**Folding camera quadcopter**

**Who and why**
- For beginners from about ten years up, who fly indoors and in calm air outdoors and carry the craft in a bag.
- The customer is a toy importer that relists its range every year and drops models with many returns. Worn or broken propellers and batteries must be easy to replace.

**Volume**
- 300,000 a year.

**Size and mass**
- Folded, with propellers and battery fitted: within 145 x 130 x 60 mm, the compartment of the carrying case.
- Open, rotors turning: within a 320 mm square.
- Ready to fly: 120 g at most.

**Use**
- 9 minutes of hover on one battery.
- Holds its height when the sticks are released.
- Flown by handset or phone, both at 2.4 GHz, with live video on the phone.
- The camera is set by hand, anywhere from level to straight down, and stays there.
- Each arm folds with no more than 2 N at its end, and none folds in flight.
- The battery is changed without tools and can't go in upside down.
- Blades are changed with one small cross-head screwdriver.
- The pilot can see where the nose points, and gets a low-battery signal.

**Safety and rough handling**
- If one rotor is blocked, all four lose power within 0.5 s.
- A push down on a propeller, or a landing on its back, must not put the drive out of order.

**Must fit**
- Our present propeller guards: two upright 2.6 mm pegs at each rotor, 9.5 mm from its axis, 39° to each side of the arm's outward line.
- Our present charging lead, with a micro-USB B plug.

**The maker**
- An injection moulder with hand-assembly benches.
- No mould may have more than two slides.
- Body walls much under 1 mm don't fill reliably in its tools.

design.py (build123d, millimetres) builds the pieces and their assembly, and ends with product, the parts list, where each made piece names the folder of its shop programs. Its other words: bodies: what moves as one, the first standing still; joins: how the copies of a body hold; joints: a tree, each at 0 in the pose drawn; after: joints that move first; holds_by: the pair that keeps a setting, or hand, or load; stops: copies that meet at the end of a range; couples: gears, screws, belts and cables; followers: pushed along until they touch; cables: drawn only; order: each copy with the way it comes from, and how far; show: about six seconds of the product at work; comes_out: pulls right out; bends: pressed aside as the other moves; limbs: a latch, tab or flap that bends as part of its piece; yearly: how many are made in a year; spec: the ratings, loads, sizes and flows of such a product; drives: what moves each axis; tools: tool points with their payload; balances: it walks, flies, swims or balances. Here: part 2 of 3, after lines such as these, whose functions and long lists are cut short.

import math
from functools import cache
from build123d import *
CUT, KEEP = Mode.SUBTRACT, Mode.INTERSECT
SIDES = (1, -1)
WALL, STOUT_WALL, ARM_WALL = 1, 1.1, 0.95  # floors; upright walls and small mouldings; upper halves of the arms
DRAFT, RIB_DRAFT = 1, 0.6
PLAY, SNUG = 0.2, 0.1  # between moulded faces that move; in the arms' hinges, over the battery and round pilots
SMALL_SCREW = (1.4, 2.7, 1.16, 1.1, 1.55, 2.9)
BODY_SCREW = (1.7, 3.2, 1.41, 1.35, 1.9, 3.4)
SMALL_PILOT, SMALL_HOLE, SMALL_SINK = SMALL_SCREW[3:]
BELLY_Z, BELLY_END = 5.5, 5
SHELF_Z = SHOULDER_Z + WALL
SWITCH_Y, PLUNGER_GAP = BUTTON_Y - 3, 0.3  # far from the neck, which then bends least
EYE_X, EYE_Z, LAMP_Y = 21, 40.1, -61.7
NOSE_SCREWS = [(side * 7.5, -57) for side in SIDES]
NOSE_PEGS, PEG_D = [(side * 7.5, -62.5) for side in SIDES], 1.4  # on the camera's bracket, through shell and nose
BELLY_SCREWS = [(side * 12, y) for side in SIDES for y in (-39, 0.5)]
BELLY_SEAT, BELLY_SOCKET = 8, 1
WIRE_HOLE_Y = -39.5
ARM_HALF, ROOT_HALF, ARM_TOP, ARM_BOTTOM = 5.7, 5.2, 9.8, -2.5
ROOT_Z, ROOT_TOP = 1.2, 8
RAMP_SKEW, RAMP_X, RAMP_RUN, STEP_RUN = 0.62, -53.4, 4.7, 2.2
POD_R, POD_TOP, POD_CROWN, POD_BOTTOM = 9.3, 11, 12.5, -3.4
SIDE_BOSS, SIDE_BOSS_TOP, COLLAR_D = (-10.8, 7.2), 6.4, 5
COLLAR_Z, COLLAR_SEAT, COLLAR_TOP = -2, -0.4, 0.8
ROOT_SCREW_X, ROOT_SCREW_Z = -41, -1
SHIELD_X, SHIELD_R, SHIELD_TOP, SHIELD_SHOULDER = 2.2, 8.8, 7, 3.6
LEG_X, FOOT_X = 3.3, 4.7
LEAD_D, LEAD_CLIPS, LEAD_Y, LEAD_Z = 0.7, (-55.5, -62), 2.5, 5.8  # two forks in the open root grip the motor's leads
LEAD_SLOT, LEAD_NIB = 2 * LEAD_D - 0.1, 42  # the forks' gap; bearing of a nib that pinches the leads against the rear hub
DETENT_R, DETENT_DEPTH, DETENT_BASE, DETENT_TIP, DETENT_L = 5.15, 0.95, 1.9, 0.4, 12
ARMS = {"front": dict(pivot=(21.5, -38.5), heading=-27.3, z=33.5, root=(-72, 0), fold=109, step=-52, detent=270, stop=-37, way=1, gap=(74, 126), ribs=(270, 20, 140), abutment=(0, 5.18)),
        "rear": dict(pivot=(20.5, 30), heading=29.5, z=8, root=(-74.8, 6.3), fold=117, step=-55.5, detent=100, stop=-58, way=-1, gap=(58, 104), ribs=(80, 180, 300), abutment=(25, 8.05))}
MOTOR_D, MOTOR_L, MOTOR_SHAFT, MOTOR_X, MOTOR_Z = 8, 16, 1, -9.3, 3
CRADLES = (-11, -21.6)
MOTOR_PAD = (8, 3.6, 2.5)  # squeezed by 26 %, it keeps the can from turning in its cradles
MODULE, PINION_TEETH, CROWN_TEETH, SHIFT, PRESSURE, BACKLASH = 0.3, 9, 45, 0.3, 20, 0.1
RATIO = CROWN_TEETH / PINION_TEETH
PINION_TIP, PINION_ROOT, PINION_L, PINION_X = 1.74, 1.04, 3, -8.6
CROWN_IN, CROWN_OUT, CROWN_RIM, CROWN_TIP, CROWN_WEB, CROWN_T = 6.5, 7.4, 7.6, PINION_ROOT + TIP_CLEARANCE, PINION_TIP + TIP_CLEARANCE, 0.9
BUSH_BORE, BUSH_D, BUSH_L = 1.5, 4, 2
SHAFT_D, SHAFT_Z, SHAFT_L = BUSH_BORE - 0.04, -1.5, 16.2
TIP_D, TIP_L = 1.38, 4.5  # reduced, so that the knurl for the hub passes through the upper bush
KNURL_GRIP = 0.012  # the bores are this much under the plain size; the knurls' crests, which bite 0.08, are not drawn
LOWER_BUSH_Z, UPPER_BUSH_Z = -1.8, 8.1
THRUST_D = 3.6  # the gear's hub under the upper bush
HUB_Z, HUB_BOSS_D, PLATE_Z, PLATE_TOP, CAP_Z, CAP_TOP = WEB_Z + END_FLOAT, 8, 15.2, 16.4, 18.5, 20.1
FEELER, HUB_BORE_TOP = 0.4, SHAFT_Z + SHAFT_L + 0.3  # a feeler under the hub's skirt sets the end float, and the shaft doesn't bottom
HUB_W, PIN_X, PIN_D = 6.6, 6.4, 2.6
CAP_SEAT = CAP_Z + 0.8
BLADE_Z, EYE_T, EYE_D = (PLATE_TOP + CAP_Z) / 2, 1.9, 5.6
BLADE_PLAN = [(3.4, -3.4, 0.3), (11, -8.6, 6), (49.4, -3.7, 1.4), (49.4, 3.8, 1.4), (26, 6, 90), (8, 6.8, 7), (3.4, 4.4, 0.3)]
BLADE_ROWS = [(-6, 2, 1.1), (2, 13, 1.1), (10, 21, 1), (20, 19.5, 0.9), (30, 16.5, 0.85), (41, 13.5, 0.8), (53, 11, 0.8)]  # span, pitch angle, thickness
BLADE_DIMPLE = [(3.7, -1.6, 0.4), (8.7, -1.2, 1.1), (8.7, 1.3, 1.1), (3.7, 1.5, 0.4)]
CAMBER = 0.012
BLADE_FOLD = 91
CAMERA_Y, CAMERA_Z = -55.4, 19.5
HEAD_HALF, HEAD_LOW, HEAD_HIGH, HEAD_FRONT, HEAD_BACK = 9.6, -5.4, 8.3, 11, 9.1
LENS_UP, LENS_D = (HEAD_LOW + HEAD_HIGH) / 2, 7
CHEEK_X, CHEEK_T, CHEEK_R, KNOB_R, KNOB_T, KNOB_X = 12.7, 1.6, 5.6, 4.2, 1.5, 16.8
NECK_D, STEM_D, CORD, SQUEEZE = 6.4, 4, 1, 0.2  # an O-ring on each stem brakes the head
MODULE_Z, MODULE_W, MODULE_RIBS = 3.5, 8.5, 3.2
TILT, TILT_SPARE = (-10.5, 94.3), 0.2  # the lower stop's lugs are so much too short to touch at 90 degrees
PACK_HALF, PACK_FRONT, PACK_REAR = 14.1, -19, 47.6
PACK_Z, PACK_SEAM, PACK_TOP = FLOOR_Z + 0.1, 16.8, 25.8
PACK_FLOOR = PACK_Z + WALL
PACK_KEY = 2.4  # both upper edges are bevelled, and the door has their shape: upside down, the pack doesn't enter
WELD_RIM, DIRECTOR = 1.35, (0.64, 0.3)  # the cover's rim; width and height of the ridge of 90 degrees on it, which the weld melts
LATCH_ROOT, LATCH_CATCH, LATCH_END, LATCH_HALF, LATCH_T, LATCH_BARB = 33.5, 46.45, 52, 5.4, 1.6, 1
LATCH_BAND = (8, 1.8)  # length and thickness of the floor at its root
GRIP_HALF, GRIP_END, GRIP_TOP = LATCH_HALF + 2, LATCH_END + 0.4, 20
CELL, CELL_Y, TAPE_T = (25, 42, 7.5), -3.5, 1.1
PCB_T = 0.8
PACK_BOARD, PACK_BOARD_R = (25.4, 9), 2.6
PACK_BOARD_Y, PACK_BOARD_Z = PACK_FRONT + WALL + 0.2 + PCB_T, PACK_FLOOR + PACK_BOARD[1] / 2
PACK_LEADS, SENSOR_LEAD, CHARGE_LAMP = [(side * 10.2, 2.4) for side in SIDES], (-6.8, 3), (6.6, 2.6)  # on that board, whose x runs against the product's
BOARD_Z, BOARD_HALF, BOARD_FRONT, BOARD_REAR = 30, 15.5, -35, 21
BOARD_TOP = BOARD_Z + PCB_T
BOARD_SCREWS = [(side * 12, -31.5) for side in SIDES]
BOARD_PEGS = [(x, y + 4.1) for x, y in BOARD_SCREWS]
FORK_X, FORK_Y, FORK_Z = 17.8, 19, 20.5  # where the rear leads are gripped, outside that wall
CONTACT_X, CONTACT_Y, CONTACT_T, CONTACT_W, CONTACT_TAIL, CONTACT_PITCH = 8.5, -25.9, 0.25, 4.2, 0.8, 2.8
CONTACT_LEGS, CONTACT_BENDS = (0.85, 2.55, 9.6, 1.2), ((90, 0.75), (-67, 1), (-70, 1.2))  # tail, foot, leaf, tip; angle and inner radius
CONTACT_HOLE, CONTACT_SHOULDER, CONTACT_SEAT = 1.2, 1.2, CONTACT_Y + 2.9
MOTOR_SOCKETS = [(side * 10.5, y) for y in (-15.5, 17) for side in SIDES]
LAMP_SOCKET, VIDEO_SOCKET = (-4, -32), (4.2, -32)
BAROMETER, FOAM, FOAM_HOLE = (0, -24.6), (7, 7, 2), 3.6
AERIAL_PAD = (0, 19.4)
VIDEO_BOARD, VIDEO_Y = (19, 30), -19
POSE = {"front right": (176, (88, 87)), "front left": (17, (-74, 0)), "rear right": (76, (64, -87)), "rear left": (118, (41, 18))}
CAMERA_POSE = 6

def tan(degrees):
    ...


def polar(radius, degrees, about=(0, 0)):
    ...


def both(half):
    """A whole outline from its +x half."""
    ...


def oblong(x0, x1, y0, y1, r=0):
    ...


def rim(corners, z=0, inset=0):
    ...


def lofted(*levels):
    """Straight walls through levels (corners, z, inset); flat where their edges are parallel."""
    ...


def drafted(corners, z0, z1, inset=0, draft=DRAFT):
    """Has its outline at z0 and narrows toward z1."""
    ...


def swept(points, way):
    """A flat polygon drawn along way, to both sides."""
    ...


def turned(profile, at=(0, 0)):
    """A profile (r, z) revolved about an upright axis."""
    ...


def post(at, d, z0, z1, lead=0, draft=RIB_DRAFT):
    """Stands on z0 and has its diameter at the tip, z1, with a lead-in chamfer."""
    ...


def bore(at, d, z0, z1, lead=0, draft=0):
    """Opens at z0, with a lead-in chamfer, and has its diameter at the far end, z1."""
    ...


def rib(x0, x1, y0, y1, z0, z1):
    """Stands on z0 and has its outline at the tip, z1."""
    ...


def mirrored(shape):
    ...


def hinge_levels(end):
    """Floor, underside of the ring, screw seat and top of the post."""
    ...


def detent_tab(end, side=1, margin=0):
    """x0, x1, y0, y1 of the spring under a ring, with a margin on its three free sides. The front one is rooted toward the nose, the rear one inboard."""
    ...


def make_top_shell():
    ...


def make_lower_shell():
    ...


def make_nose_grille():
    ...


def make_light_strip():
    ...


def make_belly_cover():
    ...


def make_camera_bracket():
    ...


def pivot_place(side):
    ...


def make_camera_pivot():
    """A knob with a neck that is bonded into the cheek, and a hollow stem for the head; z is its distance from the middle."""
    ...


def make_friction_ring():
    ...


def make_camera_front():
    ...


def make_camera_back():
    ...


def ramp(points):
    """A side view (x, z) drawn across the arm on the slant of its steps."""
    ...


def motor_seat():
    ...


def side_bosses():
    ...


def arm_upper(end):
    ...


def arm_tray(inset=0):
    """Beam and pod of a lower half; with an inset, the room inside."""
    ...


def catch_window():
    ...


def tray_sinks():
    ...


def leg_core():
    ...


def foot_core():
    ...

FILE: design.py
def arm_lower(end):
    floor = -ARMS[end]["z"]
    with BuildPart() as lower:
        add(arm_tray())
        add(turned([(0, 0), (SHIELD_R, 0), (SHIELD_R - 0.1, POD_BOTTOM + 0.7), (SHIELD_R - 0.7, POD_BOTTOM + 0.1), (0, POD_BOTTOM + 0.1)], (SHIELD_X, 0)))
        add(drafted(oblong(-8.3, -4, -7, 7, 0.5), 0, POD_BOTTOM + 0.1))
        add([post(at, COLLAR_D - 0.1, 0, COLLAR_Z, 0.3) for at in side_bosses()])
        if end == "front":
            add(lofted(*(([(LEG_X - back, -half, r), (LEG_X + out, -half, half - 0.6), (LEG_X + out, half, half - 0.6), (LEG_X - back, half, r)], z, inset)
                         for back, out, half, r, z, inset in ((4.2, 4.6, 5.2, 3, POD_BOTTOM + 0.5, 0), (2.7, 2.8, 3.3, 1.8, floor + 0.4, 0), (2.7, 2.8, 3.3, 1.8, floor, 0.4)))))
        else:
            add(post((FOOT_X, 0), 3.6, POD_BOTTOM + 0.5, floor, 0.5, 8))
        add(arm_tray(STOUT_WALL), mode=CUT)
        split(bisect_by=Plane.XY, keep=Keep.BOTTOM)
        blunt = RAMP_X + RAMP_RUN * (ROOT_Z + 0.6) / (ROOT_Z - ARM_BOTTOM)  # no feather edge on the ramp
        add(ramp([(-140, -9), (blunt, -9), (blunt, 1), (-140, 1)]), mode=CUT)
        add(leg_core() if end == "front" else foot_core(), mode=CUT)
        # the loop at the tip, and the collars under the screw bosses
        outline = [(7.2, 0), (6.9, SHIELD_SHOULDER), (4.6, SHIELD_SHOULDER), (3.9, SHIELD_TOP)]
        shield = swept([(9, y, z) for y, z in outline + [(-y, z) for y, z in reversed(outline)]], (6, 0, 0)) & post((SHIELD_X, 0), 2 * SHIELD_R - 0.3, 0, 8.6, draft=DRAFT)
        add(shield.solid() - bore((0, 0), 2 * POD_R + 0.1, 9, 0, 0, RIB_DRAFT) - catch_window())
        for x, y in side_bosses():
            add((post((x, y), COLLAR_D - 0.1, 0, COLLAR_TOP) & drafted(oblong(x - 3, x + 3, math.copysign(ARM_HALF + 0.05, y), 2 * y), 0, 3)).solid())
        # motor cradles, bush seat and the root screw's well
        half = ARM_HALF - STOUT_WALL + 0.05
        add([rib(x - 0.55, x + 0.55, -half, half, ARM_BOTTOM + 0.5, MOTOR_Z - 1.4) - motor_seat() for x in CRADLES])
        add([post((0, 0), BUSH_D + 2, POD_BOTTOM + 0.5, LOWER_BUSH_Z + BUSH_L), post((ROOT_SCREW_X, 0), COLLAR_D, ARM_BOTTOM + 0.5, 0)])
        add(bore((0, 0), BUSH_D - 0.04, LOWER_BUSH_Z + BUSH_L, LOWER_BUSH_Z, 0.3), mode=CUT)
        add(tray_sinks(), mode=CUT)
        add([bore(at, SMALL_HOLE, 2, -2) for at in (*side_bosses(), (ROOT_SCREW_X, 0))], mode=CUT)
    return lower.part


def other_hand(part):
    with BuildPart() as piece:
        add(mirror(part, about=Plane.XZ, mode=Mode.PRIVATE))
    return piece.part


@cache
def make_front_right_arm():
    return arm_upper("front")


def make_front_left_arm():
    return other_hand(make_front_right_arm())


@cache
def make_rear_left_arm():
    return arm_upper("rear")


def make_rear_right_arm():
    return other_hand(make_rear_left_arm())


@cache
def make_front_right_arm_cover():
    return arm_lower("front")


def make_front_left_arm_cover():
    return other_hand(make_front_right_arm_cover())


@cache
def make_rear_left_arm_cover():
    return arm_lower("rear")


def make_rear_right_arm_cover():
    return other_hand(make_rear_left_arm_cover())


# Drive

def pinion_flank(r):
    """Pressure angle, and half the angle that a tooth of the pinion takes, at radius r; in radians."""
    pitch, alpha = MODULE * PINION_TEETH / 2, math.radians(PRESSURE)
    angle = math.acos(min(pitch * math.cos(alpha) / r, 1))
    return angle, MODULE * (math.pi / 2 + 2 * SHIFT * math.tan(alpha)) / (2 * pitch) + math.tan(alpha) - alpha - math.tan(angle) + angle


def make_pinion():
    base = MODULE * PINION_TEETH / 2 * math.cos(math.radians(PRESSURE))
    flank = [(r, math.degrees(pinion_flank(r)[1])) for r in (PINION_ROOT, base, (base + PINION_TIP) / 2, PINION_TIP)]
    with BuildPart() as pinion:
        with BuildSketch():
            with BuildLine():
                for k in range(PINION_TEETH):
                    middle = k * 360 / PINION_TEETH
                    rise, fall = ([polar(r, middle + side * half) for r, half in flank] for side in (-1, 1))
                    for points in (rise, fall):
                        Line(*points[:2])
                        ThreePointArc(*points[1:])
                    Line(rise[-1], fall[-1])
                    Line(fall[0], polar(PINION_ROOT, middle + 360 / PINION_TEETH - flank[0][1]))
            make_face()
        extrude(amount=PINION_L)
        add(bore((0, 0), MOTOR_SHAFT - KNURL_GRIP, 0, PINION_L, 0.15), mode=CUT)
    return pinion.part


def crown_tooth(r):
    """The section at radius r: a rack tooth that fits the pinion there. z = 0 is the pinion's axis."""
    rolling = r / RATIO
    angle, half = pinion_flank(rolling)
    width = lambda z: math.pi * r / CROWN_TEETH - rolling * half - BACKLASH / 2 + (z - rolling) * math.tan(angle)
    tip, root = CROWN_TIP, CROWN_WEB + 0.02
    return Wire.make_polygon([(r, -width(tip), tip), (r, width(tip), tip), (r, width(root), root), (r, -width(root), root)])


def make_crown_gear():
    with BuildPart() as gear:
        with BuildSketch(Plane.XY.offset(CROWN_WEB)):
            Circle(CROWN_RIM)
            with PolarLocations(4.2, 6):
                Circle(1.3, mode=CUT)
        extrude(amount=CROWN_T)
        # the hub's upper end takes the thrust; its lower end stays clear of the lower bush, and only shuts that in
        add([post((0, 0), 3.2, CROWN_WEB, LOWER_BUSH_Z + BUSH_L + 0.3 - MOTOR_Z, 0.3), post((0, 0), THRUST_D, CROWN_WEB, UPPER_BUSH_Z - MOTOR_Z, 0.1)])
        with PolarLocations(0, CROWN_TEETH):
            add(Solid.make_loft([crown_tooth(CROWN_IN), crown_tooth(CROWN_OUT)], ruled=True))
        add(bore((0, 0), SHAFT_D - KNURL_GRIP, UPPER_BUSH_Z - MOTOR_Z, -MOTOR_Z, 0.15), mode=CUT)
    return gear.part


def shaft_profile():
    r, tip, step = SHAFT_D / 2, TIP_D / 2, SHAFT_L - TIP_L
    return [(0, 0), (r - 0.2, 0), (r, 0.2), (r, step - 0.15), (tip, step), (tip, SHAFT_L - 0.2), (tip - 0.2, SHAFT_L), (0, SHAFT_L)]


def make_rotor_shaft():
    with BuildPart() as shaft:
        with BuildSketch(Plane.XZ):
            Polygon(*shaft_profile(), align=None)
        revolve(axis=Axis.Z)
    return shaft.part


def make_bush():
    with BuildPart() as bush:
        Cylinder(BUSH_D / 2, BUSH_L, align=(Align.CENTER, Align.CENTER, Align.MIN))
        Hole(BUSH_BORE / 2)
        chamfer(bush.edges().filter_by(GeomType.CIRCLE), 0.15)
    return bush.part


def make_motor_pad():
    with BuildPart() as pad:
        with BuildSketch():
            RectangleRounded(*MOTOR_PAD[:2], 0.5)
        extrude(amount=MOTOR_PAD[2])
    return pad.part


def make_motor_can():
    with BuildPart() as can:
        Cylinder(MOTOR_D / 2, MOTOR_L, align=(Align.CENTER, Align.CENTER, Align.MAX))
        fillet(can.edges().group_by(Axis.Z)[-1], 0.4)
        Cylinder(1.5, 1)
        with Locations((0, 0, -MOTOR_L)):
            Cylinder(MOTOR_D / 2 - 0.5, 0.8, mode=CUT)
        add(bore((0, 0), MOTOR_SHAFT + 0.06, 0.5, 2 - MOTOR_L), mode=CUT)
    return can.part


def make_motor_shaft():
    with BuildPart() as shaft:
        add(post((0, 0), MOTOR_SHAFT, 3 - MOTOR_L, 5, 0.1, 0))
    return shaft.part


# Propeller

def hub_plan():
    return oblong(-PIN_X - HUB_W / 2, PIN_X + HUB_W / 2, -HUB_W / 2, HUB_W / 2, HUB_W / 2 - 0.3)


def make_propeller_hub():
    with BuildPart() as hub:
        add(drafted(hub_plan(), PLATE_TOP, PLATE_Z))
        add(post((0, 0), HUB_BOSS_D, PLATE_TOP, POD_CROWN + FEELER, 0.3))
        add(bore((0, 0), HUB_BOSS_D - 2, POD_CROWN, PLATE_Z, 0, DRAFT), mode=CUT)
        add(post((0, 0), 3.8, PLATE_Z, HUB_Z, 0.2))
        add(drafted(oblong(-1.7, 1.7, -2.2, 2.2, 1), PLATE_TOP, CAP_Z))
        for side in SIDES:  # the pins' tips key the cap, so that no torque reaches its screw
            add([post((side * PIN_X, 0), PIN_D, PLATE_TOP, CAP_Z, 0, 0), post((side * PIN_X, 0), 1.6, CAP_Z, CAP_TOP - 0.5, 0.2, 0)])
        add([bore((0, 0), TIP_D - KNURL_GRIP, HUB_Z, HUB_BORE_TOP, 0.2), bore((0, 0), SMALL_PILOT, CAP_Z, HUB_Z, 0.2)], mode=CUT)
    return hub.part


def make_hub_cap():
    with BuildPart() as cap:
        add(drafted(hub_plan(), CAP_Z, CAP_TOP))
        fillet(cap.edges().group_by(Axis.Z)[-1], 0.4)
        # a sunken panel, with ribs and raised rings round the pins and the screw
        with BuildSketch(Plane.XY.offset(CAP_TOP)):
            add(Face(rim(hub_plan(), 0, 0.8)))
            Circle(2.1, mode=CUT)
            Rectangle(2 * PIN_X + HUB_W, 0.7, mode=CUT)
            with GridLocations(2 * PIN_X, 0, 2, 1):
                Circle(1.5, mode=CUT)
                Rectangle(0.7, HUB_W, mode=CUT)
        extrude(amount=-0.3, mode=CUT)
        add([bore((0, 0), SMALL_SINK, CAP_TOP, CAP_SEAT), bore((0, 0), SMALL_HOLE, CAP_TOP, CAP_Z)], mode=CUT)
        add([bore((side * PIN_X, 0), 1.7, CAP_Z, CAP_TOP, 0.15) for side in SIDES], mode=CUT)
    return cap.part


def blade_line(row, face, y0, y1):
    """A cambered line of the blade's section: face 1 is its back, -1 its underside, 0 the mean line."""
    x, pitch, thick = row
    k = CAMBER + face * 0.001
    height = lambda y: y * tan(pitch) - k * y * y + face * thick / 2
    return Edge.make_bezier((x, y0, height(y0)), (x, (y0 + y1) / 2, height(y0) + (tan(pitch) - 2 * k * y0) * (y1 - y0) / 2), (x, y1, height(y1)))


@cache
def make_blade_a():
    """Turns anticlockwise, seen from above."""
    lines = [[blade_line(row, face, -11, 9) for face in SIDES] for row in BLADE_ROWS]
    with BuildPart() as blade:
        add(Solid.make_loft([Wire([back, Edge.make_line(back @ 1, under @ 1), under, Edge.make_line(under @ 0, back @ 0)]) for back, under in lines]))
        add(Solid.extrude(Face(rim(BLADE_PLAN, -8)), (0, 0, 16)), mode=KEEP)
        with BuildSketch():
            Circle(EYE_D / 2)
            add(Face(rim([(0, -1.8, 0), (4, -2.3, 0), (9.4, -1.9, 1.7), (9.4, 2.2, 1.7), (4, 2.6, 0), (0, 2, 0)])))
        extrude(amount=EYE_T / 2, both=True)
        with BuildSketch(Plane.XY.offset(EYE_T / 2 - 0.3)):
            add(Face(rim(BLADE_DIMPLE)))
        extrude(amount=2, mode=CUT)
        add(bore((0, 0), PIN_D + PLAY, -EYE_T / 2, EYE_T / 2, 0.2), mode=CUT)
    return blade.part


def make_blade_b():
    return other_hand(make_blade_a())


# Battery

def pack_plan():
    return both([(PACK_HALF, PACK_FRONT, 1), (PACK_HALF, PACK_REAR, 2)])


def contact_windows():
    top = PACK_TOP - WALL - 0.1
    return [swept([(side * x, PACK_FRONT, z) for x, z in ((5.8, PACK_SEAM - 1), (11.5, PACK_SEAM - 1), (11.3, top), (6, top))], (0, 1.4, 0)) for side in SIDES]


def under_key(inset=0):
    x, z = PACK_HALF - PACK_KEY - inset * math.sqrt(2), PACK_TOP
    return swept([(-x - 15, 15, z - 15), (x + 15, 15, z - 15), (x - 2, 15, z + 2), (2 - x, 15, z + 2)], (0, 45, 0))


def pack_dome(inset=0):
    return (drafted(pack_plan(), PACK_SEAM, PACK_TOP - inset, inset) & under_key(inset)).solid()


def grip(inset=0):
    """A hood over the latch: a finger on its ribs and a thumb under the latch pinch the pack and draw it."""
    return drafted(oblong(-GRIP_HALF, GRIP_HALF, PACK_REAR - 0.9, GRIP_END + WALL, 0), PACK_SEAM, GRIP_TOP - inset, inset)


def latch_room():
    return drafted(oblong(-LATCH_HALF - 0.8, LATCH_HALF + 0.8, PACK_REAR - 2, PACK_REAR + 1), PACK_SEAM - 0.1, PACK_SEAM + 1)


def make_battery_case():
    with BuildPart() as case:
        add(drafted(pack_plan(), PACK_SEAM, PACK_TOP))
        fillet(case.edges().group_by(Axis.Z)[-1], 0.7)
        add(under_key(), mode=KEEP)
        add(grip())
        add([rib(1 - GRIP_HALF, GRIP_HALF - 1, y - 0.3, y + 0.3, GRIP_TOP - 0.2, GRIP_TOP + 0.4) for y in (GRIP_END + 0.4 - 1.6 * k for k in range(3))])
        add([pack_dome(WALL), grip(WALL), latch_room(), *contact_windows()], mode=CUT)
        inside = [rib(PACK_BOARD[0] / 2 - 0.7, PACK_HALF - 0.6, PACK_BOARD_Y + 0.07, PACK_BOARD_Y + 1, PACK_TOP, PACK_SEAM + 0.2)]
        for y in (CELL_Y - 7, CELL_Y + CELL[1] + 1.5):  # four tongues locate the cover
            inside.append(rib(PACK_HALF - WELD_RIM - 1.1, PACK_HALF - 0.8, y, y + 3, PACK_TOP, PACK_SEAM))
            add(mirrored(rib(PACK_HALF - WELD_RIM - 1.05, PACK_HALF - WELD_RIM - 0.05, y + 0.1, y + 2.9, PACK_SEAM, PACK_SEAM - 0.9)))
        add([side for shape in inside for side in mirrored((shape & pack_dome(WALL / 2)).solid())])
        with BuildSketch(Plane.XY.offset(PACK_TOP - 2)):  # mouth of the micro-USB B socket, and a window over the charge lamp
            with Locations((0, PACK_BOARD_Y + USB[2] / 2)):
                RectangleRounded(USB[0] + 0.5, USB[2] + 0.4, 0.5)
            with Locations((-CHARGE_LAMP[0], PACK_BOARD_Y + 1)):
                Circle(0.8)
        extrude(amount=3, mode=CUT)
    return case.part


def latch_slots():
    return Solid.make_box(2 * LATCH_HALF + 2, 20, 5, Plane((-LATCH_HALF - 1, LATCH_ROOT, PACK_Z - 1)))


def energy_director():
    width, height = DIRECTOR
    outer, inner = (lofted((pack_plan(), PACK_SEAM, (WELD_RIM + side * width) / 2), (pack_plan(), PACK_SEAM + height, WELD_RIM / 2 + side * 0.02)) for side in (-1, 1))
    return split(outer - inner, Plane.XZ.offset(-PACK_BOARD_Y - 1), Keep.BOTTOM, mode=Mode.PRIVATE)


def make_battery_cover():
    with BuildPart() as cover:
        add(drafted(pack_plan(), PACK_SEAM, PACK_Z))
        chamfer(cover.edges().group_by(Axis.Z)[0], 0.4)
        add([drafted(pack_plan(), PACK_SEAM, PACK_FLOOR, WELD_RIM), drafted(oblong(-PACK_BOARD[0] / 2, PACK_BOARD[0] / 2, PACK_FRONT + WALL, PACK_BOARD_Y + 1), PACK_SEAM, PACK_FLOOR)], mode=CUT)
        add(energy_director())
        # the latch grows from a thick band across the floor; its barb catches behind the tail's sill, and a thumb lifts it
        top, low = PACK_Z + LATCH_T, PACK_Z - LATCH_BARB
        add(drafted(oblong(WALL / 2 - PACK_HALF, PACK_HALF - WALL / 2, LATCH_ROOT - LATCH_BAND[0], LATCH_ROOT + 0.02), PACK_Z + LATCH_BAND[1], PACK_FLOOR - 0.2, draft=-DRAFT))
        add(latch_slots(), mode=CUT)
        with BuildSketch(Plane.YZ):
            Polygon((LATCH_ROOT, PACK_Z), (LATCH_CATCH - 3, PACK_Z), (LATCH_CATCH - 0.3, low), (LATCH_CATCH, low), (LATCH_CATCH, PACK_Z),
                    (LATCH_END - 1.4, PACK_Z), (LATCH_END - 1, PACK_Z - 0.7), (LATCH_END, PACK_Z - 0.7), (LATCH_END, top), (LATCH_ROOT, top), align=None)
        extrude(amount=LATCH_HALF, both=True)
    return cover.part


def make_cell():
    with BuildPart() as cell:
        Box(CELL[0], CELL[1] - 4, CELL[2], align=(Align.CENTER, Align.MAX, Align.MIN))
        fillet(cell.edges().filter_by(Axis.Y), 2.4)
        with Locations((0, 4 - CELL[1], 0.8)):  # the protection board under its tape
            Box(CELL[0] - 3, 4, CELL[2] - 1.6, align=(Align.CENTER, Align.MAX, Align.MIN))
    return cell.part


def make_tape():
    with BuildPart() as tape:
        with BuildSketch():
            RectangleRounded(16, 24, 1)
        extrude(amount=TAPE_T)
    return tape.part


def make_battery_board():
    with BuildPart() as board:
        with BuildSketch():
            RectangleRounded(*PACK_BOARD, PACK_BOARD_R)
            with Locations(*PACK_LEADS):
                Circle(0.6, mode=CUT)
        extrude(amount=PCB_T)
    return board.part


USB = (7.5, 5, 2.5)  # micro-USB B receptacle: mouth 6.9 x 1.85


def make_usb_socket():
    with BuildPart() as socket:
        Box(*USB, align=(Align.CENTER, Align.MAX, Align.MIN))
        with Locations((0, 0, USB[2] / 2)):
            Box(6.9, 7, 1.85, mode=CUT)
        with Locations((0, -2.3, USB[2] / 2 + 0.3)):
            Box(5, 3.4, 0.6)
    return socket.part


def contact_line(offset):
    """Straights and arcs of the contact's side view (y, z), offset from its mid-plane: tails up through the board, a foot under it (z = 0), leaf, knee and tip."""
    here, heading, edges = Vector(0, 0, CONTACT_LEGS[0] + CONTACT_BENDS[0][1]), -90, []
    aside = lambda point, angle: point + Vector(0, *polar(offset, angle + 90))
    for leg, (bend, radius) in zip(CONTACT_LEGS, (*CONTACT_BENDS, (0, 0))):
        there = here + Vector(0, *polar(leg, heading))
        edges.append(Edge.make_line(aside(here, heading), aside(there, heading)))
        if bend:
            r = math.copysign(radius + CONTACT_T / 2, bend)
            centre = there + Vector(0, *polar(r, heading + 90))
            arc = [(centre + Vector(0, *polar(r, heading - 90 + bend * f)), heading + bend * f) for f in (0, 0.5, 1)]
            edges.append(Edge.make_three_point_arc(*(aside(*spot) for spot in arc)))
            here, heading = arc[-1]
    return edges


def make_battery_contact():
    a, b = contact_line(CONTACT_T / 2), contact_line(-CONTACT_T / 2)
    with BuildPart() as contact:
        extrude(Face(Wire([*a, *b, Edge.make_line(a[0] @ 0, b[0] @ 0), Edge.make_line(a[-1] @ 1, b[-1] @ 1)])), CONTACT_W / 2, both=True)
        with BuildSketch(Plane.XY.offset(-1)):
            Rectangle(CONTACT_W + 1, 2 * CONTACT_SHOULDER)
            with GridLocations(CONTACT_PITCH, 0, 2, 1):
                Rectangle(CONTACT_TAIL, 4, mode=CUT)
        extrude(amount=4, mode=CUT)
    return contact.part


# Electrics

PH = (2, 2, 5.9, 4.5, 6, 0.5, 0.75)  # JST PH: ways, pitch, length, width, height, pin, hole
PICO_4 = (4, 1.25, 6.75, 3.2, 4.2, 0.32, 0.5)  # Molex PicoBlade
PICO_3 = (3, 1.25, 5.5, 3.2, 4.2, 0.32, 0.5)
PLUG_RISE = 1.5
TACT_W, TACT_H, TACT_BODY, TACT_BUTTON, TACT_TRAVEL = 6, 9.5, 3.5, 3.5, 0.25
SOCKETS = [*((PH, at) for at in MOTOR_SOCKETS), (PICO_4, LAMP_SOCKET), (PICO_3, VIDEO_SOCKET)]


def pins(kind, at=(0, 0)):
    return [(at[0] + (k - (kind[0] - 1) / 2) * kind[1], at[1]) for k in range(kind[0])]


def contact_holes(side):
    return [(side * CONTACT_X + k * CONTACT_PITCH / 2, CONTACT_Y + 0.3) for k in SIDES]


def make_flight_board():
    with BuildPart() as board:
        with BuildSketch():
            add(Face(rim(oblong(-BOARD_HALF, BOARD_HALF, BOARD_FRONT, BOARD_REAR, 1.5))))
            with Locations(*BOARD_SCREWS):
                Circle(0.8, mode=CUT)
            with Locations(*BOARD_PEGS):
                Circle((PEG_D + SNUG) / 2, mode=CUT)
            with Locations(*contact_holes(1), *contact_holes(-1)):
                Circle(CONTACT_HOLE / 2, mode=CUT)
            with Locations(AERIAL_PAD):
                Circle(0.3, mode=CUT)
            for kind, at in SOCKETS:
                with Locations(*pins(kind, at)):
                    Circle(kind[6] / 2, mode=CUT)
        extrude(amount=PCB_T)
    return board.part


def socket(kind):
    _, _, length, width, height, pin, _ = kind
    with BuildPart() as body:
        Box(length, width, height, align=(Align.CENTER, Align.CENTER, Align.MIN))
        with Locations((0, 0, 1.2)):
            Box(length - 1, width - 1, height, align=(Align.CENTER, Align.CENTER, Align.MIN), mode=CUT)
        with Locations((0, -width / 2, 1.2)):  # keyway
            Box(1.2, 1.2, height, align=(Align.CENTER, Align.CENTER, Align.MIN), mode=CUT)
        add([post(at, pin, -PCB_T - 1.2, height - 1, 0, 0) for at in pins(kind)])
    return body.part


def plug(kind):
    _, _, length, width, height, pin, _ = kind
    with BuildPart() as body:
        with Locations((0, 0, 1.2)):
            Box(length - 1, width - 1, height - 1.2, align=(Align.CENTER, Align.CENTER, Align.MIN))
        with Locations((0, 0, height)):
            Box(length, width - 0.6, PLUG_RISE, align=(Align.CENTER, Align.CENTER, Align.MIN))
        with Locations((0, 0.5 - width / 2, 1.2)):  # key
            Box(1, 0.8, height - 1.2, align=(Align.CENTER, Align.CENTER, Align.MIN))
        add([bore(at, pin, 0, height - 0.5) for at in pins(kind)], mode=CUT)
    return body.part


def make_motor_socket():
    return socket(PH)


def make_motor_plug():
    return plug(PH)


def make_lamp_socket():
    return socket(PICO_4)


def make_lamp_plug():
    return plug(PICO_4)


def make_video_socket():
    return socket(PICO_3)


def make_video_plug():
    return plug(PICO_3)


def make_switch_body():
    with BuildPart() as body:
        Box(TACT_W, TACT_W, TACT_BODY, align=(Align.CENTER, Align.CENTER, Align.MIN))
        add(bore((0, 0), TACT_BUTTON + 0.2, TACT_BODY, TACT_BODY - 0.8 - TACT_TRAVEL), mode=CUT)
        with GridLocations(TACT_W + 1.5, 4.5, 2, 2):
            Box(1.5, 0.7, 0.3, align=(Align.CENTER, Align.CENTER, Align.MIN))
    return body.part


def make_switch_button():
    with BuildPart() as button:
        add(post((0, 0), TACT_BUTTON, TACT_BODY - 0.8, TACT_H, 0.15, 0))
    return button.part


def make_barometer_foam():
    """An open-celled frame, stuck on the board round the sensor: no adhesive lies on the vent, and the air passes through its sides."""
    with BuildPart() as foam:
        with BuildSketch():
            RectangleRounded(*FOAM[:2], 0.5)
            Circle(FOAM_HOLE / 2, mode=CUT)
        extrude(amount=FOAM[2])
    return foam.part


def make_barometer_lid():
    """Closes the frame against draught and light, 1 over the sensor."""
    with BuildPart() as lid:
        with BuildSketch():
            RectangleRounded(*FOAM[:2], 0.5)
        extrude(amount=FOAM[2])
    return lid.part


def make_lamp():
    with BuildPart() as lamp:
        with BuildSketch(Plane.XZ):
            with BuildLine():
                Polyline((1.5, 3.66), (1.5, 1), (1.9, 1), (1.9, 0), (0, 0), (0, 5.16))
                RadiusArc((0, 5.16), (1.5, 3.66), 1.5)
            make_face()
        revolve(axis=Axis.Z)
        with GridLocations(2.54, 0, 2, 1):
            Box(0.5, 0.5, 4, align=(Align.CENTER, Align.CENTER, Align.MAX))
    return lamp.part


def make_camera_module():
    with BuildPart() as module:
        Box(MODULE_W, MODULE_W, HEAD_FRONT - 2 - MODULE_Z, align=(Align.CENTER, Align.CENTER, Align.MIN))
        add(post((0, 0), LENS_D - 0.1, 0, HEAD_FRONT - 0.9 - MODULE_Z, 0.3, 0))
        add(bore((0, 0), 2, HEAD_FRONT - 0.9 - MODULE_Z, HEAD_FRONT - 1.6 - MODULE_Z, 0.5), mode=CUT)
    return module.part


def make_video_board():
    with BuildPart() as board:
        Box(*VIDEO_BOARD, PCB_T, align=(Align.CENTER, Align.CENTER, Align.MIN))
        for x, y, size in ((0, 0, (7, 7, 0.9)), (-4, 9, (5, 4, 1.5)), (4, 8, (3.2, 2.5, 0.8)), (-2, -13, (9, 3, 1.6))):  # chip, memory, crystal, ribbon socket
            with Locations((x, y, PCB_T)):
                Box(*size, align=(Align.CENTER, Align.CENTER, Align.MIN))
    return board.part


def screw(kind, length):
    d, head, high = kind[:3]
    with BuildPart() as part:
        with BuildSketch(Plane.XZ):
            Polygon((0, -length), (0.15, -length), (d / 2, 0.8 * d - length), (d / 2, 0), (head / 2, 0), (head / 2, 0.58 * high), (0.35 * head, high), (0, high), align=None)
        revolve(axis=Axis.Z)
        with BuildSketch(Plane.XY.offset(high)):
            Rectangle(0.55 * head, 0.35)
            Rectangle(0.35, 0.55 * head)
        extrude(amount=-0.6 * high, mode=CUT)
    return part.part


def make_small_screw():
    return screw(SMALL_SCREW, 5)


def make_hub_screw():
    return screw(SMALL_SCREW, 4)


def make_body_screw():
    return screw(BODY_SCREW, 6)


# Places

CORNERS = {"front right": ("front", 1), "front left": ("front", -1), "rear right": ("rear", 1), "rear left": ("rear", -1)}
FLIP = Rot(180, 0, 0)


def hand(corner):
    """1 where the arm folds anticlockwise; its rotor then turns clockwise."""
    end, side = CORNERS[corner]
    return side * ARMS[end]["way"]


def heading(corner):
    end, side = CORNERS[corner]
    return 90 + side * (ARMS[end]["heading"] - 90)


def arm_place(corner):
    end, side = CORNERS[corner]
    arm = ARMS[end]
    return Location((side * arm["pivot"][0], arm["pivot"][1], arm["z"]), (0, 0, heading(corner))) * Pos(-arm["root"][0], -hand(corner) * arm["root"][1], 0)


def hub_place(corner):
    return Location(arm_place(corner).position, (0, 0, POSE[corner][0]))


def blade_place(corner, k):
    return hub_place(corner) * Rot(0, 0, 180 * k) * Location((PIN_X, 0, BLADE_Z), (0, 0, POSE[corner][1][k]))


def motor_place(corner, x=MOTOR_X):
    return arm_place(corner) * Location((x, 0, MOTOR_Z), (0, 90, 0)) * Rot(0, 0, 180)


def socket_place(at):
    """Pin 1 of a motor's socket, the plus, lies inboard: on the right its keyway faces the tail."""
    return Location((*at, BOARD_TOP), (0, 0, 180 if at[0] > 0 else 0))


CAMERA_PLACE = Location((0, CAMERA_Y, CAMERA_Z), (90 + CAMERA_POSE, 0, 0))
PACK_BOARD_PLACE = Location((0, PACK_BOARD_Y - PCB_T, PACK_BOARD_Z), (-90, 0, 180))
VIDEO_Z = BELLY_Z + WALL + TAPE_T

if __name__ == "__main__":
    can, spindle, pinion, gear, shaft, bush = make_motor_can(), make_motor_shaft(), make_pinion(), make_crown_gear(), make_rotor_shaft(), make_bush()
    hub, cap, blade_a, blade_b = make_propeller_hub(), make_hub_cap(), make_blade_a(), make_blade_b()
    small_screw, hub_screw, body_screw = make_small_screw(), make_hub_screw(), make_body_screw()
    contact, motor_socket, motor_plug, lamp, tape = make_battery_contact(), make_motor_socket(), make_motor_plug(), make_lamp(), make_tape()
    pivot, ring, pad = make_camera_pivot(), make_friction_ring(), make_motor_pad()
    arm_screws = [*(Pos(*at, COLLAR_SEAT) for at in side_bosses()), Pos(ROOT_SCREW_X, 0, ROOT_SCREW_Z)]
    assembly = Compound(children=[
        Location() * make_lower_shell(),  # Lower shell-1
        Location() * make_top_shell(),  # Top shell-1
        Location() * make_nose_grille(),  # Nose grille-1
        Location() * make_light_strip(),  # Light strip-1
        Location() * make_belly_cover(),  # Belly cover-1
        Location() * make_camera_bracket(),  # Camera bracket-1
        CAMERA_PLACE * make_camera_front(),  # Camera front-1
        CAMERA_PLACE * make_camera_back(),  # Camera back-1
        CAMERA_PLACE * Pos(0, LENS_UP, MODULE_Z) * make_camera_module(),  # Camera module-1
        *[pivot_place(side) * pivot for side in SIDES],  # Camera pivot
        *[pivot_place(side) * Pos(0, 0, CHEEK_X - CORD * (1 - SQUEEZE) / 2) * ring for side in SIDES],  # Friction ring
        arm_place("front right") * make_front_right_arm(),  # Front right arm-1
        arm_place("front left") * make_front_left_arm(),  # Front left arm-1
        arm_place("rear right") * make_rear_right_arm(),  # Rear right arm-1
        arm_place("rear left") * make_rear_left_arm(),  # Rear left arm-1
        arm_place("front right") * make_front_right_arm_cover(),  # Front right arm cover-1
        arm_place("front left") * make_front_left_arm_cover(),  # Front left arm cover-1
        arm_place("rear right") * make_rear_right_arm_cover(),  # Rear right arm cover-1
        arm_place("rear left") * make_rear_left_arm_cover(),  # Rear left arm cover-1
        *[motor_place(corner) * can for corner in CORNERS],  # Motor can
        *[arm_place(corner) * Pos(sum(CRADLES) / 2, 0, ARM_TOP - ARM_WALL - MOTOR_PAD[2]) * pad for corner in CORNERS],  # Motor pad
        *[motor_place(corner) * spindle for corner in CORNERS],  # Motor shaft
        *[motor_place(corner, PINION_X) * pinion for corner in CORNERS],  # Pinion
        *[arm_place(corner) * Pos(0, 0, MOTOR_Z) * gear for corner in CORNERS],  # Crown gear
        *[arm_place(corner) * Pos(0, 0, SHAFT_Z) * shaft for corner in CORNERS],  # Rotor shaft
        *[arm_place(corner) * Pos(0, 0, z) * bush for z in (UPPER_BUSH_Z, LOWER_BUSH_Z) for corner in CORNERS],  # Bush
        *[hub_place(corner) * hub for corner in CORNERS],  # Propeller hub
        *[hub_place(corner) * cap for corner in CORNERS],  # Hub cap
        *[hub_place(corner) * Pos(0, 0, CAP_SEAT) * hub_screw for corner in CORNERS],  # Hub screw

        *[blade_place(corner, k) * blade_a for corner in CORNERS if hand(corner) < 0 for k in (0, 1)],  # Blade A
        *[blade_place(corner, k) * blade_b for corner in CORNERS if hand(corner) > 0 for k in (0, 1)],  # Blade B
        *[arm_place(corner) * at * FLIP * small_screw for corner in CORNERS for at in arm_screws],  # Small screw
        *[Pos(*at, BOARD_TOP) * small_screw for at in BOARD_SCREWS],  # Small screw
        *[Pos(*at, SHELF_Z + STOUT_WALL) * small_screw for at in NOSE_SCREWS],  # Small screw
        *[Pos(*at, BELLY_SEAT) * FLIP * small_screw for at in BELLY_SCREWS],  # Small screw
        *[Pos(side * ARMS[end]["pivot"][0], ARMS[end]["pivot"][1], hinge_levels(end)[2]) * FLIP * body_screw for end, side in CORNERS.values()],  # Body screw
        Pos(0, 0, BOARD_Z) * make_flight_board(),  # Flight board-1
        *[Pos(side * CONTACT_X, CONTACT_Y, BOARD_Z) * contact for side in SIDES],  # Battery contact
        *[socket_place(at) * motor_socket for at in MOTOR_SOCKETS],  # Motor socket
        *[socket_place(at) * motor_plug for at in MOTOR_SOCKETS],  # Motor plug
        Pos(*LAMP_SOCKET, BOARD_TOP) * make_lamp_socket(),  # Lamp socket-1
        Pos(*LAMP_SOCKET, BOARD_TOP) * make_lamp_plug(),  # Lamp plug-1
        Pos(*VIDEO_SOCKET, BOARD_TOP) * make_video_socket(),  # Video socket-1
        Pos(*VIDEO_SOCKET, BOARD_TOP) * make_video_plug(),  # Video plug-1
        Pos(0, SWITCH_Y, BOARD_TOP) * make_switch_body(),  # Switch body-1
        Pos(0, SWITCH_Y, BOARD_TOP) * make_switch_button(),  # Switch button-1
        Pos(*BAROMETER, BOARD_TOP) * make_barometer_foam(),  # Barometer foam-1
        Pos(*BAROMETER, BOARD_TOP + FOAM[2]) * make_barometer_lid(),  # Barometer lid-1
        *[Location((side * EYE_X, LAMP_Y + 1, EYE_Z), (90, 0, 0)) * lamp for side in SIDES],  # Lamp
        Pos(0, VIDEO_Y, VIDEO_Z) * make_video_board(),  # Video board-1
        Pos(0, VIDEO_Y, VIDEO_Z - TAPE_T) * tape,  # Foam tape-1
        Location() * make_battery_case(),  # Battery case-1
        Location() * make_battery_cover(),  # Battery cover-1
        Pos(0, CELL_Y + CELL[1], PACK_FLOOR + TAPE_T) * make_cell(),  # Cell-1
        Pos(0, CELL_Y + CELL[1] / 2 - 5, PACK_FLOOR) * tape,  # Foam tape-2
        PACK_BOARD_PLACE * make_battery_board(),  # Battery board-1
        PACK_BOARD_PLACE * Pos(0, PACK_BOARD[1] / 2 + 0.7, PCB_T) * make_usb_socket(),  # USB socket-1
    ])


def spot(place, *point):
    return list((place * Pos(*point)).position)


def way(place, *direction):
    return list((place * Pos(*direction)).position - place.position)


def cable(d, finish, *points):
    """Through (body, point); the direction at a point is the mean of its two runs, unless a third item gives it."""
    spots = [Vector(p[1]) for p in points]
    runs = [(b - a).normalized() for a, b in zip(spots, spots[1:])]
    ways = [(a + b).normalized() for a, b in zip(runs[:1] + runs, runs + runs[-1:])]
    return {"d": d, "finish": finish, "through": [[p[0], list(at), list(p[2] if len(p) > 2 else along)] for p, at, along in zip(points, spots, ways)]}


UP, DOWN = [0, 0, 1], [0, 0, -1]
PH_TOP, PICO_TOP = BOARD_TOP + PH[4] + PLUG_RISE, BOARD_TOP + PICO_4[4] + PLUG_RISE


def motor_lead(corner, k):
    """From the motor's cap through the arm's forks and out of the ring to its plug. In front a loop pays out as the arm folds;
    at the rear the lead swings about the fork on the guide wall, which is as far from its exit open as folded."""
    (end, side), place, h, body = CORNERS[corner], arm_place(corner), hand(corner), f"{corner} arm"
    (x0, y0), z, apart = ARMS[end]["root"], LEAD_Z - 0.8 + 0.8 * k, (k - 0.5) * LEAD_D
    pin = pins(PH, MOTOR_SOCKETS[list(CORNERS).index(corner)])[k if side > 0 else 1 - k]
    inside = [(MOTOR_X - MOTOR_L + 0.4, 2.8 * k - 1.4, MOTOR_Z), (-31, 2.2 * k + 0.4, MOTOR_Z + 0.4 * k), (ROOT_SCREW_X, 3 + apart, 4.8), *((x, LEAD_Y + apart, LEAD_Z) for x in LEAD_CLIPS)]
    if end == "front":
        inside += [(x0 + 3.4, 2.9, z), (x0 + 1.5, 3.9, z), (x0 - 2.6, 6.2, z), (x0 - 6.8, 6.2, z)]
        outside = [(14, -33.8, 38.4 + k), (10.6, -34.8, 39 + k), (8, -31.8, 39.8 + k), (abs(pin[0]) - 1.4, -25.5, 41 + k / 2), (abs(pin[0]), pin[1] - 3.2, 42)]
    else:
        round_hub = [(*polar(r, angle, (x0, y0)), z + rise) for r, angle, rise in ((4.7, -12, 0), (4.15, 15, 0), (4.06, LEAD_NIB, 0), (4.3, 76 - 6 * k, 1.2))]
        inside += [(x0 + 6.6, 3.1, z), *round_hub, (*polar(4.7, 92 - 10 * k, (x0, y0)), 9.2 + k / 2)]
        y = pin[1] - apart - 1
        outside = [(19.2 + 2 * apart, 22.8 + apart, FORK_Z - 0.4), *((FORK_X + apart, FORK_Y + along, FORK_Z + 0.1) for along in (1, -1)), (17.2 + apart, y + 0.4, FORK_Z + 2.4), (16.3, y, 28), (16.3, y, 32), (16.1, y, 37.5), (8.1 + abs(pin[0]) / 2, y + 0.5, 41.8 - k * 0.8)]
    colour = (("red", "blue"), ("white", "black"))[h < 0][k]
    return cable(LEAD_D, f"{colour} plastic", (body, spot(place, inside[0][0], h * inside[0][1], inside[0][2]), way(place, -1, 0, 0)),
                 *((body, spot(place, x, h * y, z)) for x, y, z in inside[1:]), *(("frame", (side * x, y, z)) for x, y, z in outside), ("frame", (*pin, PH_TOP), DOWN))


def lamp_lead(k):
    side, pin = (-1, 1)[k // 2], pins(PICO_4, LAMP_SOCKET)[k]
    x = side * EYE_X + (-1.27, 1.27)[k % 2]
    return cable(0.6, ("red plastic", "black plastic")[k % 2], ("frame", (x, LAMP_Y + 5, EYE_Z), (0, 1, 0)), ("frame", (x * 0.7, -50.5, 41 + k % 2 / 2)),
                 ("frame", (pin[0] + side * 1.5, -42, 41.5 + k % 2 / 2)), ("frame", (pin[0], pin[1] - 3.2, 40)), ("frame", (*pin, PICO_TOP), DOWN))


def video_lead(k):
    x, y = pins(PICO_3, VIDEO_SOCKET)[k]
    return cable(0.6, ("red plastic", "black plastic", "yellow plastic")[k], ("frame", (x, VIDEO_Y - 13, VIDEO_Z + PCB_T), (0, -1, 0.6)), ("frame", (x, WIRE_HOLE_Y + 1.6, 11)),
                 ("frame", (x, WIRE_HOLE_Y, 17), UP), ("frame", (x, WIRE_HOLE_Y + 1.5, 35.5), UP), ("frame", (x, y - 3, 39.6), (0, 1, 0)), ("frame", (x, y, PICO_TOP), DOWN))


def cell_lead(side):
    x, y, z = side * PACK_LEADS[0][0], PACK_BOARD_Y, PACK_BOARD_Z + PACK_LEADS[0][1]
    return cable(1.2, "red plastic" if side > 0 else "black plastic", ("battery", (x - side, CELL_Y, z - 1.5), (0, -1, 0)), ("battery", (x, y, z), (0, -1, 0)))


def sensor_lead():
    x, z = -SENSOR_LEAD[0], PACK_BOARD_Z + SENSOR_LEAD[1]
    return cable(0.6, "yellow plastic", ("battery", (x - 1, CELL_Y, z - 1.5), (0, -1, 0)), ("battery", (x, PACK_BOARD_Y, z), (0, -1, 0)))


def detent_limb(corner):
    end, side = CORNERS[corner]
    (floor, ring), (x0, x1, y0, y1) = hinge_levels(end)[:2], detent_tab(end, side, 0.3)
    at, axis = (((x0 + x1) / 2, y0), (-1, 0, 0)) if end == "front" else ((x0, (y0 + y1) / 2), (0, side, 0))
    return {"name": f"{corner} detent", "of": "Lower shell-1", "box": [[min(x0, x1), y0, floor - 1.2], [max(x0, x1), y1, ring + DETENT_DEPTH + 0.3]], "at": [*at, floor], "axis": list(axis), "range": [0, 4.9]}


def made(material, finish, **more):
    return {"material": material, "finish": finish, **more}


def bought(name, material, finish, grams, **more):
    return {"bought": name, "material": material, "finish": finish, "grams": grams, **more}


def put(*copies, come=UP, travel=20):
    return {"put": list(copies), "from": come, "travel": travel}


def copies(name, *numbers):
    return [f"{name}-{n}" for n in numbers]


GREY, BLACK = "#bdbdb9 plastic", "#232327 plastic"
MOTOR = "coreless motor 8 x 16, knurled shaft 1, 3.7 V, 58000 rpm, 1.8 A"  # 0.5 ohm; two of each hand, all with the plus in way 1 of the plug
SWITCH = "tactile switch 6 x 6 x 9.5, surface mount, 1.6 N"
ARM_NAMES = {corner: f"{corner.capitalize()} arm" for corner in CORNERS}
MADE = {
    **{name: made("ABS", GREY) for name in ("Top shell", "Lower shell", "Nose grille", "Belly cover", "Camera bracket", "Camera front", "Camera back", "Camera pivot", "Battery case", "Battery cover")},
    **{name + part: made("ABS", GREY) for name in ARM_NAMES.values() for part in ("", " cover")},
    "Light strip": made("PC", "#1828a8 plastic"),
    "Pinion": made("PA6", "white plastic"),
    "Crown gear": made("acetal (POM)", "white plastic"),
    "Rotor shaft": made("stainless steel 304", "steel"),
    "Propeller hub": made("ABS", BLACK),
    "Hub cap": made("ABS", BLACK),
    "Blade A": made("PP", BLACK),
    "Blade B": made("PP", BLACK),
    "Flight board": made("FR4", "green"),
    "Battery board": made("FR4", "green"),
    "Battery contact": made("phosphor bronze", "gold", flexible=True),
    "Motor pad": made("foam", "black foam"),
    "Barometer foam": made("foam", "black foam"),
    "Barometer lid": made("foam", "black foam"),
}
BOUGHT = {
    "Motor can": bought(MOTOR, "steel, nickel plated", "nickel", 3.15),
    "Motor shaft": bought(MOTOR, "stainless steel", "steel", 0.15),
    "Bush": bought("oil-filled sintered bronze bush 1.5 x 4 x 2", "sintered bronze", "bronze", 0.14),
    "Friction ring": {"bought": "ORING 4x1"},
    "Small screw": {"bought": "TAPPING 1.4x5"},
    "Hub screw": {"bought": "TAPPING 1.4x4"},
    "Body screw": {"bought": "TAPPING 1.7x6"},
    "Cell": bought("lithium polymer pouch cell 752540, 3.7 V, 600 mAh, 25 C, with 10 A protection board and 10 k thermistor, three leads", "cell in aluminium foil", "aluminium", 14.5),
    "Foam tape": bought("double-sided foam tape pad 16 x 24 x 1.1", "foam", "white", 0.05),
    "USB socket": bought("micro-USB B receptacle, surface mount, 5 V 1.8 A", "stainless steel", "steel", 0.2),
    "Motor socket": bought("JST PH header B2B-PH-K, 2 ways, 2 A", "PA66", "white plastic", 0.12),
    "Motor plug": bought("JST PH plug PHR-2 with crimp contacts, 2 A", "PA66", "white plastic", 0.08),
    "Lamp socket": bought("Molex PicoBlade header 53047, 4 ways, 1 A", "PA66", "white plastic", 0.07),
    "Lamp plug": bought("Molex PicoBlade plug 51021, 4 ways, 1 A", "PA66", "white plastic", 0.05),
    "Video socket": bought("Molex PicoBlade header 53047, 3 ways, 1 A", "PA66", "white plastic", 0.06),
    "Video plug": bought("Molex PicoBlade plug 51021, 3 ways, 1 A", "PA66", "white plastic", 0.04),
    "Switch body": bought(SWITCH, "pa6", "black plastic", 0.25),
    "Switch button": bought(SWITCH, "pom", "grey plastic", 0.09),
    "Lamp": {"bought": "LED 3", "finish": "clear"},
    "Camera module": bought("camera module 0.3 megapixel with lens and ribbon, 2.8 V 0.06 W", "PC and glass", "black plastic", 0.5),
    "Video board": bought("Wi-Fi video module 2.4 GHz with wire aerial, 3.7 V 0.7 W", "FR4", "green", 1.5),
}

bodies, joins, joints, couples, drives, limbs, followers, stops, arm_steps = {"frame": ["Lower shell-1"]}, [], [], [], [], [], [], [], []
stow, straight = {}, {}
for n, (corner, (end, side)) in enumerate(CORNERS.items(), 1):
    arm, place, h = ARMS[end], arm_place(corner), hand(corner)
    upper, lower = f"{ARM_NAMES[corner]}-1", f"{ARM_NAMES[corner]} cover-1"
    first = 1 if end == "front" else 3
    blades = copies("Blade B" if h > 0 else "Blade A", first, first + 1)
    screws = copies("Small screw", 3 * n - 2, 3 * n - 1, 3 * n)
    bodies[f"{corner} arm"] = [upper, lower, f"Motor can-{n}", f"Motor pad-{n}", *copies("Bush", n, n + 4), *screws]
    bodies[f"{corner} motor"] = [f"Motor shaft-{n}", f"Pinion-{n}"]
    bodies[f"{corner} rotor"] = [f"{name}-{n}" for name in ("Rotor shaft", "Crown gear", "Propeller hub", "Hub cap", "Hub screw")]
    joins += [[f"Bush-{n}", upper, "press"], [f"Bush-{n + 4}", lower, "press"], [lower, upper, "snap"], [f"Motor pad-{n}", upper, "glue"],
              [f"Pinion-{n}", f"Motor shaft-{n}", "press"], [f"Crown gear-{n}", f"Rotor shaft-{n}", "press"], [f"Propeller hub-{n}", f"Rotor shaft-{n}", "press"],
              [f"Motor socket-{n}", "Flight board-1", "solder"], [f"Motor plug-{n}", f"Motor socket-{n}", "press"]]
    # For folding, the hub stands across the arm and both blades lie along it, a little outward.
    across = heading(corner) + h * (90 + (22 if end == "rear" else 8))
    stow[corner] = {f"{corner} rotor": -h * (across - POSE[corner][0]) % 360}
    for k, blade in enumerate(blades):
        name, angle = f"{corner} blade {k + 1}", POSE[corner][1][k]
        bodies[name] = [blade]
        joints.append({"name": name, "type": "hinge", "on": f"{corner} rotor", "moves": name, "at": spot(blade_place(corner, k), 0, 0, 0), "axis": UP,
                       "range": [-BLADE_FOLD - angle, BLADE_FOLD - angle]})
        stow[corner][name], straight[name] = h * (88, -88)[k] - angle, -angle
    joints += [{"name": f"{corner} fold", "type": "hinge", "on": "frame", "moves": f"{corner} arm", "at": [side * arm["pivot"][0], arm["pivot"][1], arm["z"] + 4], "axis": [0, 0, h],
                "range": [0, arm["fold"]], "holds_by": ["Lower shell-1", upper], "lifted": True, "after": stow[corner]},
               {"name": f"{corner} rotor", "type": "hinge", "on": f"{corner} arm", "moves": f"{corner} rotor", "at": spot(place, 0, 0, MOTOR_Z), "axis": [0, 0, -h]},
               {"name": f"{corner} motor", "type": "hinge", "on": f"{corner} arm", "moves": f"{corner} motor", "at": spot(place, MOTOR_X, 0, MOTOR_Z), "axis": way(place, -h, 0, 0)}]
    couples.append({"follows": f"{corner} motor", "drive": f"{corner} rotor", "ratio": RATIO, "between": [f"Pinion-{n}", f"Crown gear-{n}"]})
    # 1.7 A at 3.3 V give 0.94 mN m at 39,000 rpm; through 5 to 1 that is 7,800 rpm and 42 g of thrust.
    # A blocked motor would draw 7 A: the controller reads its shunt, holds it to 2 A, which is the peak, and stops all four after 0.3 s at that limit.
    drives.append({"joint": f"{corner} rotor", "by": [f"Motor can-{n}", f"Motor shaft-{n}"], "rated": 0.0042, "peak": 0.0049, "speed": 7800 * 6, "brake": False})
    stops += [{"joint": f"{corner} fold", "at": at, "between": [upper, "Lower shell-1"]} for at in (0, arm["fold"])]
    limbs.append(detent_limb(corner))
    followers.append({"joint": f"{corner} detent", "between": ["Lower shell-1", upper], "toward": -1})
    arm_steps.append({"group": f"{corner} arm", "steps": [
        {"put": [upper]}, put(f"Bush-{n}", f"Motor pad-{n}", come=DOWN),
        {"group": f"{corner} spindle", "steps": [{"put": [f"Rotor shaft-{n}"]}, put(f"Crown gear-{n}")]}, put(f"@{corner} spindle", come=DOWN),
        put(f"Propeller hub-{n}"),  # pressed down onto a forked feeler between its skirt and the pod, with an anvil under the shaft's foot, before there is a pinion
        {"group": f"{corner} motor", "steps": [{"put": [f"Motor can-{n}", f"Motor shaft-{n}"]}, put(f"Pinion-{n}", come=way(place, 1, 0, 0), travel=8)]}, put(f"@{corner} motor", come=DOWN),
        {"group": f"{corner} cover", "steps": [{"put": [lower]}, put(f"Bush-{n + 4}")]}, put(f"@{corner} cover", come=DOWN), put(*screws, come=DOWN, travel=10)]})

# The rear arms fold first, since the front legs swing across their place.
for joint in joints:
    if joint["name"] in ("front right fold", "front left fold"):
        rear = joint["name"].replace("front", "rear")
        joint["after"] = {**joint["after"], **stow[rear.removesuffix(" fold")], rear: ARMS["rear"]["fold"]}
stowed = {name: value for corner in CORNERS for name, value in stow[corner].items()}
tilt = [angle - CAMERA_POSE for angle in TILT]
LATCH_LIFT = 5.4

product = {
    "name": "Folding camera quadcopter",
    "yearly": 300000,
    "pieces": {**{name: {"folder": name.lower().replace(" ", "_"), **piece} for name, piece in MADE.items()}, **BOUGHT},
    "bodies": {**bodies, "camera": ["Camera front-1", "Camera back-1", "Camera module-1"], "switch": ["Switch button-1"],
               "battery": ["Battery case-1", "Battery cover-1", "Cell-1", "Foam tape-2", "Battery board-1", "USB socket-1"]},
    # Glue: solvent on the strip, the camera's halves and its pivots, hot melt on the lamps and the camera module, and their own adhesive on foam and tape.
    # The battery's case is welded by ultrasound, with the horn on the cover, 2.2 from the seam. The energy director is drawn as moulded, in the rim that it melts into.
    "joins": [*joins, ["Light strip-1", "Top shell-1", "glue"], ["Camera back-1", "Camera front-1", "glue"], *([name, "Camera bracket-1", "glue"] for name in copies("Camera pivot", 1, 2)),
              *([name, "Nose grille-1", "glue"] for name in copies("Lamp", 1, 2)),
              *([name, "Flight board-1", "solder"] for name in (*copies("Battery contact", 1, 2), "Lamp socket-1", "Video socket-1", "Switch body-1")),
              ["Lamp plug-1", "Lamp socket-1", "press"], ["Video plug-1", "Video socket-1", "press"], ["Barometer foam-1", "Flight board-1", "glue"],
              ["Barometer lid-1", "Barometer foam-1", "glue"], ["Camera module-1", "Camera front-1", "glue"],
              ["Foam tape-1", "Belly cover-1", "glue"], ["Video board-1", "Foam tape-1", "glue"], ["Foam tape-2", "Battery cover-1", "glue"], ["Cell-1", "Foam tape-2", "glue"],
              ["USB socket-1", "Battery board-1", "solder"], ["Battery cover-1", "Battery case-1", "weld"]],
    "joints": [*sorted(joints, key=lambda joint: "blade" in joint["name"]),
               {"name": "camera tilt", "type": "hinge", "on": "frame", "moves": "camera", "at": [0, CAMERA_Y, CAMERA_Z], "axis": [1, 0, 0], "range": tilt,
                "holds_by": ["Friction ring-1", "Camera front-1"]},
               {"name": "switch", "type": "slide", "on": "frame", "moves": "switch", "at": [0, SWITCH_Y, BOARD_TOP + TACT_H], "axis": DOWN, "range": [0, TACT_TRAVEL]},
               {"name": "battery", "type": "slide", "on": "frame", "moves": "battery", "at": [0, PACK_REAR, PACK_SEAM], "axis": [0, 1, 0], "range": [0, 68], "comes_out": True,
                "after": {"battery latch": LATCH_LIFT}, "holds_by": ["Battery cover-1", "Lower shell-1"]}],
    "limbs": [*limbs,
              {"name": "battery latch", "of": "Battery cover-1", "box": [[-LATCH_HALF - 0.4, LATCH_ROOT, PACK_Z - LATCH_BARB - 0.3], [LATCH_HALF + 0.4, LATCH_END + 0.2, PACK_Z + LATCH_T + 0.2]],
               "at": [0, LATCH_ROOT, PACK_Z + LATCH_T / 2], "axis": [1, 0, 0], "range": [0, LATCH_LIFT]}],
    "followers": followers,
    "bends": [[name, "Battery board-1"] for name in copies("Battery contact", 1, 2)],
    "stops": [*stops, {"joint": "camera tilt", "at": tilt[0], "between": ["Camera front-1", "Camera bracket-1"]}, {"joint": "camera tilt", "at": tilt[1], "between": ["Camera back-1", "Camera bracket-1"]}],
    "couples": couples,
    "drives": drives,
    "tools": [{"on": "Camera module-1", "at": spot(CAMERA_PLACE, 0, LENS_UP, HEAD_FRONT), "payload_kg": 0}],
    "balances": True,
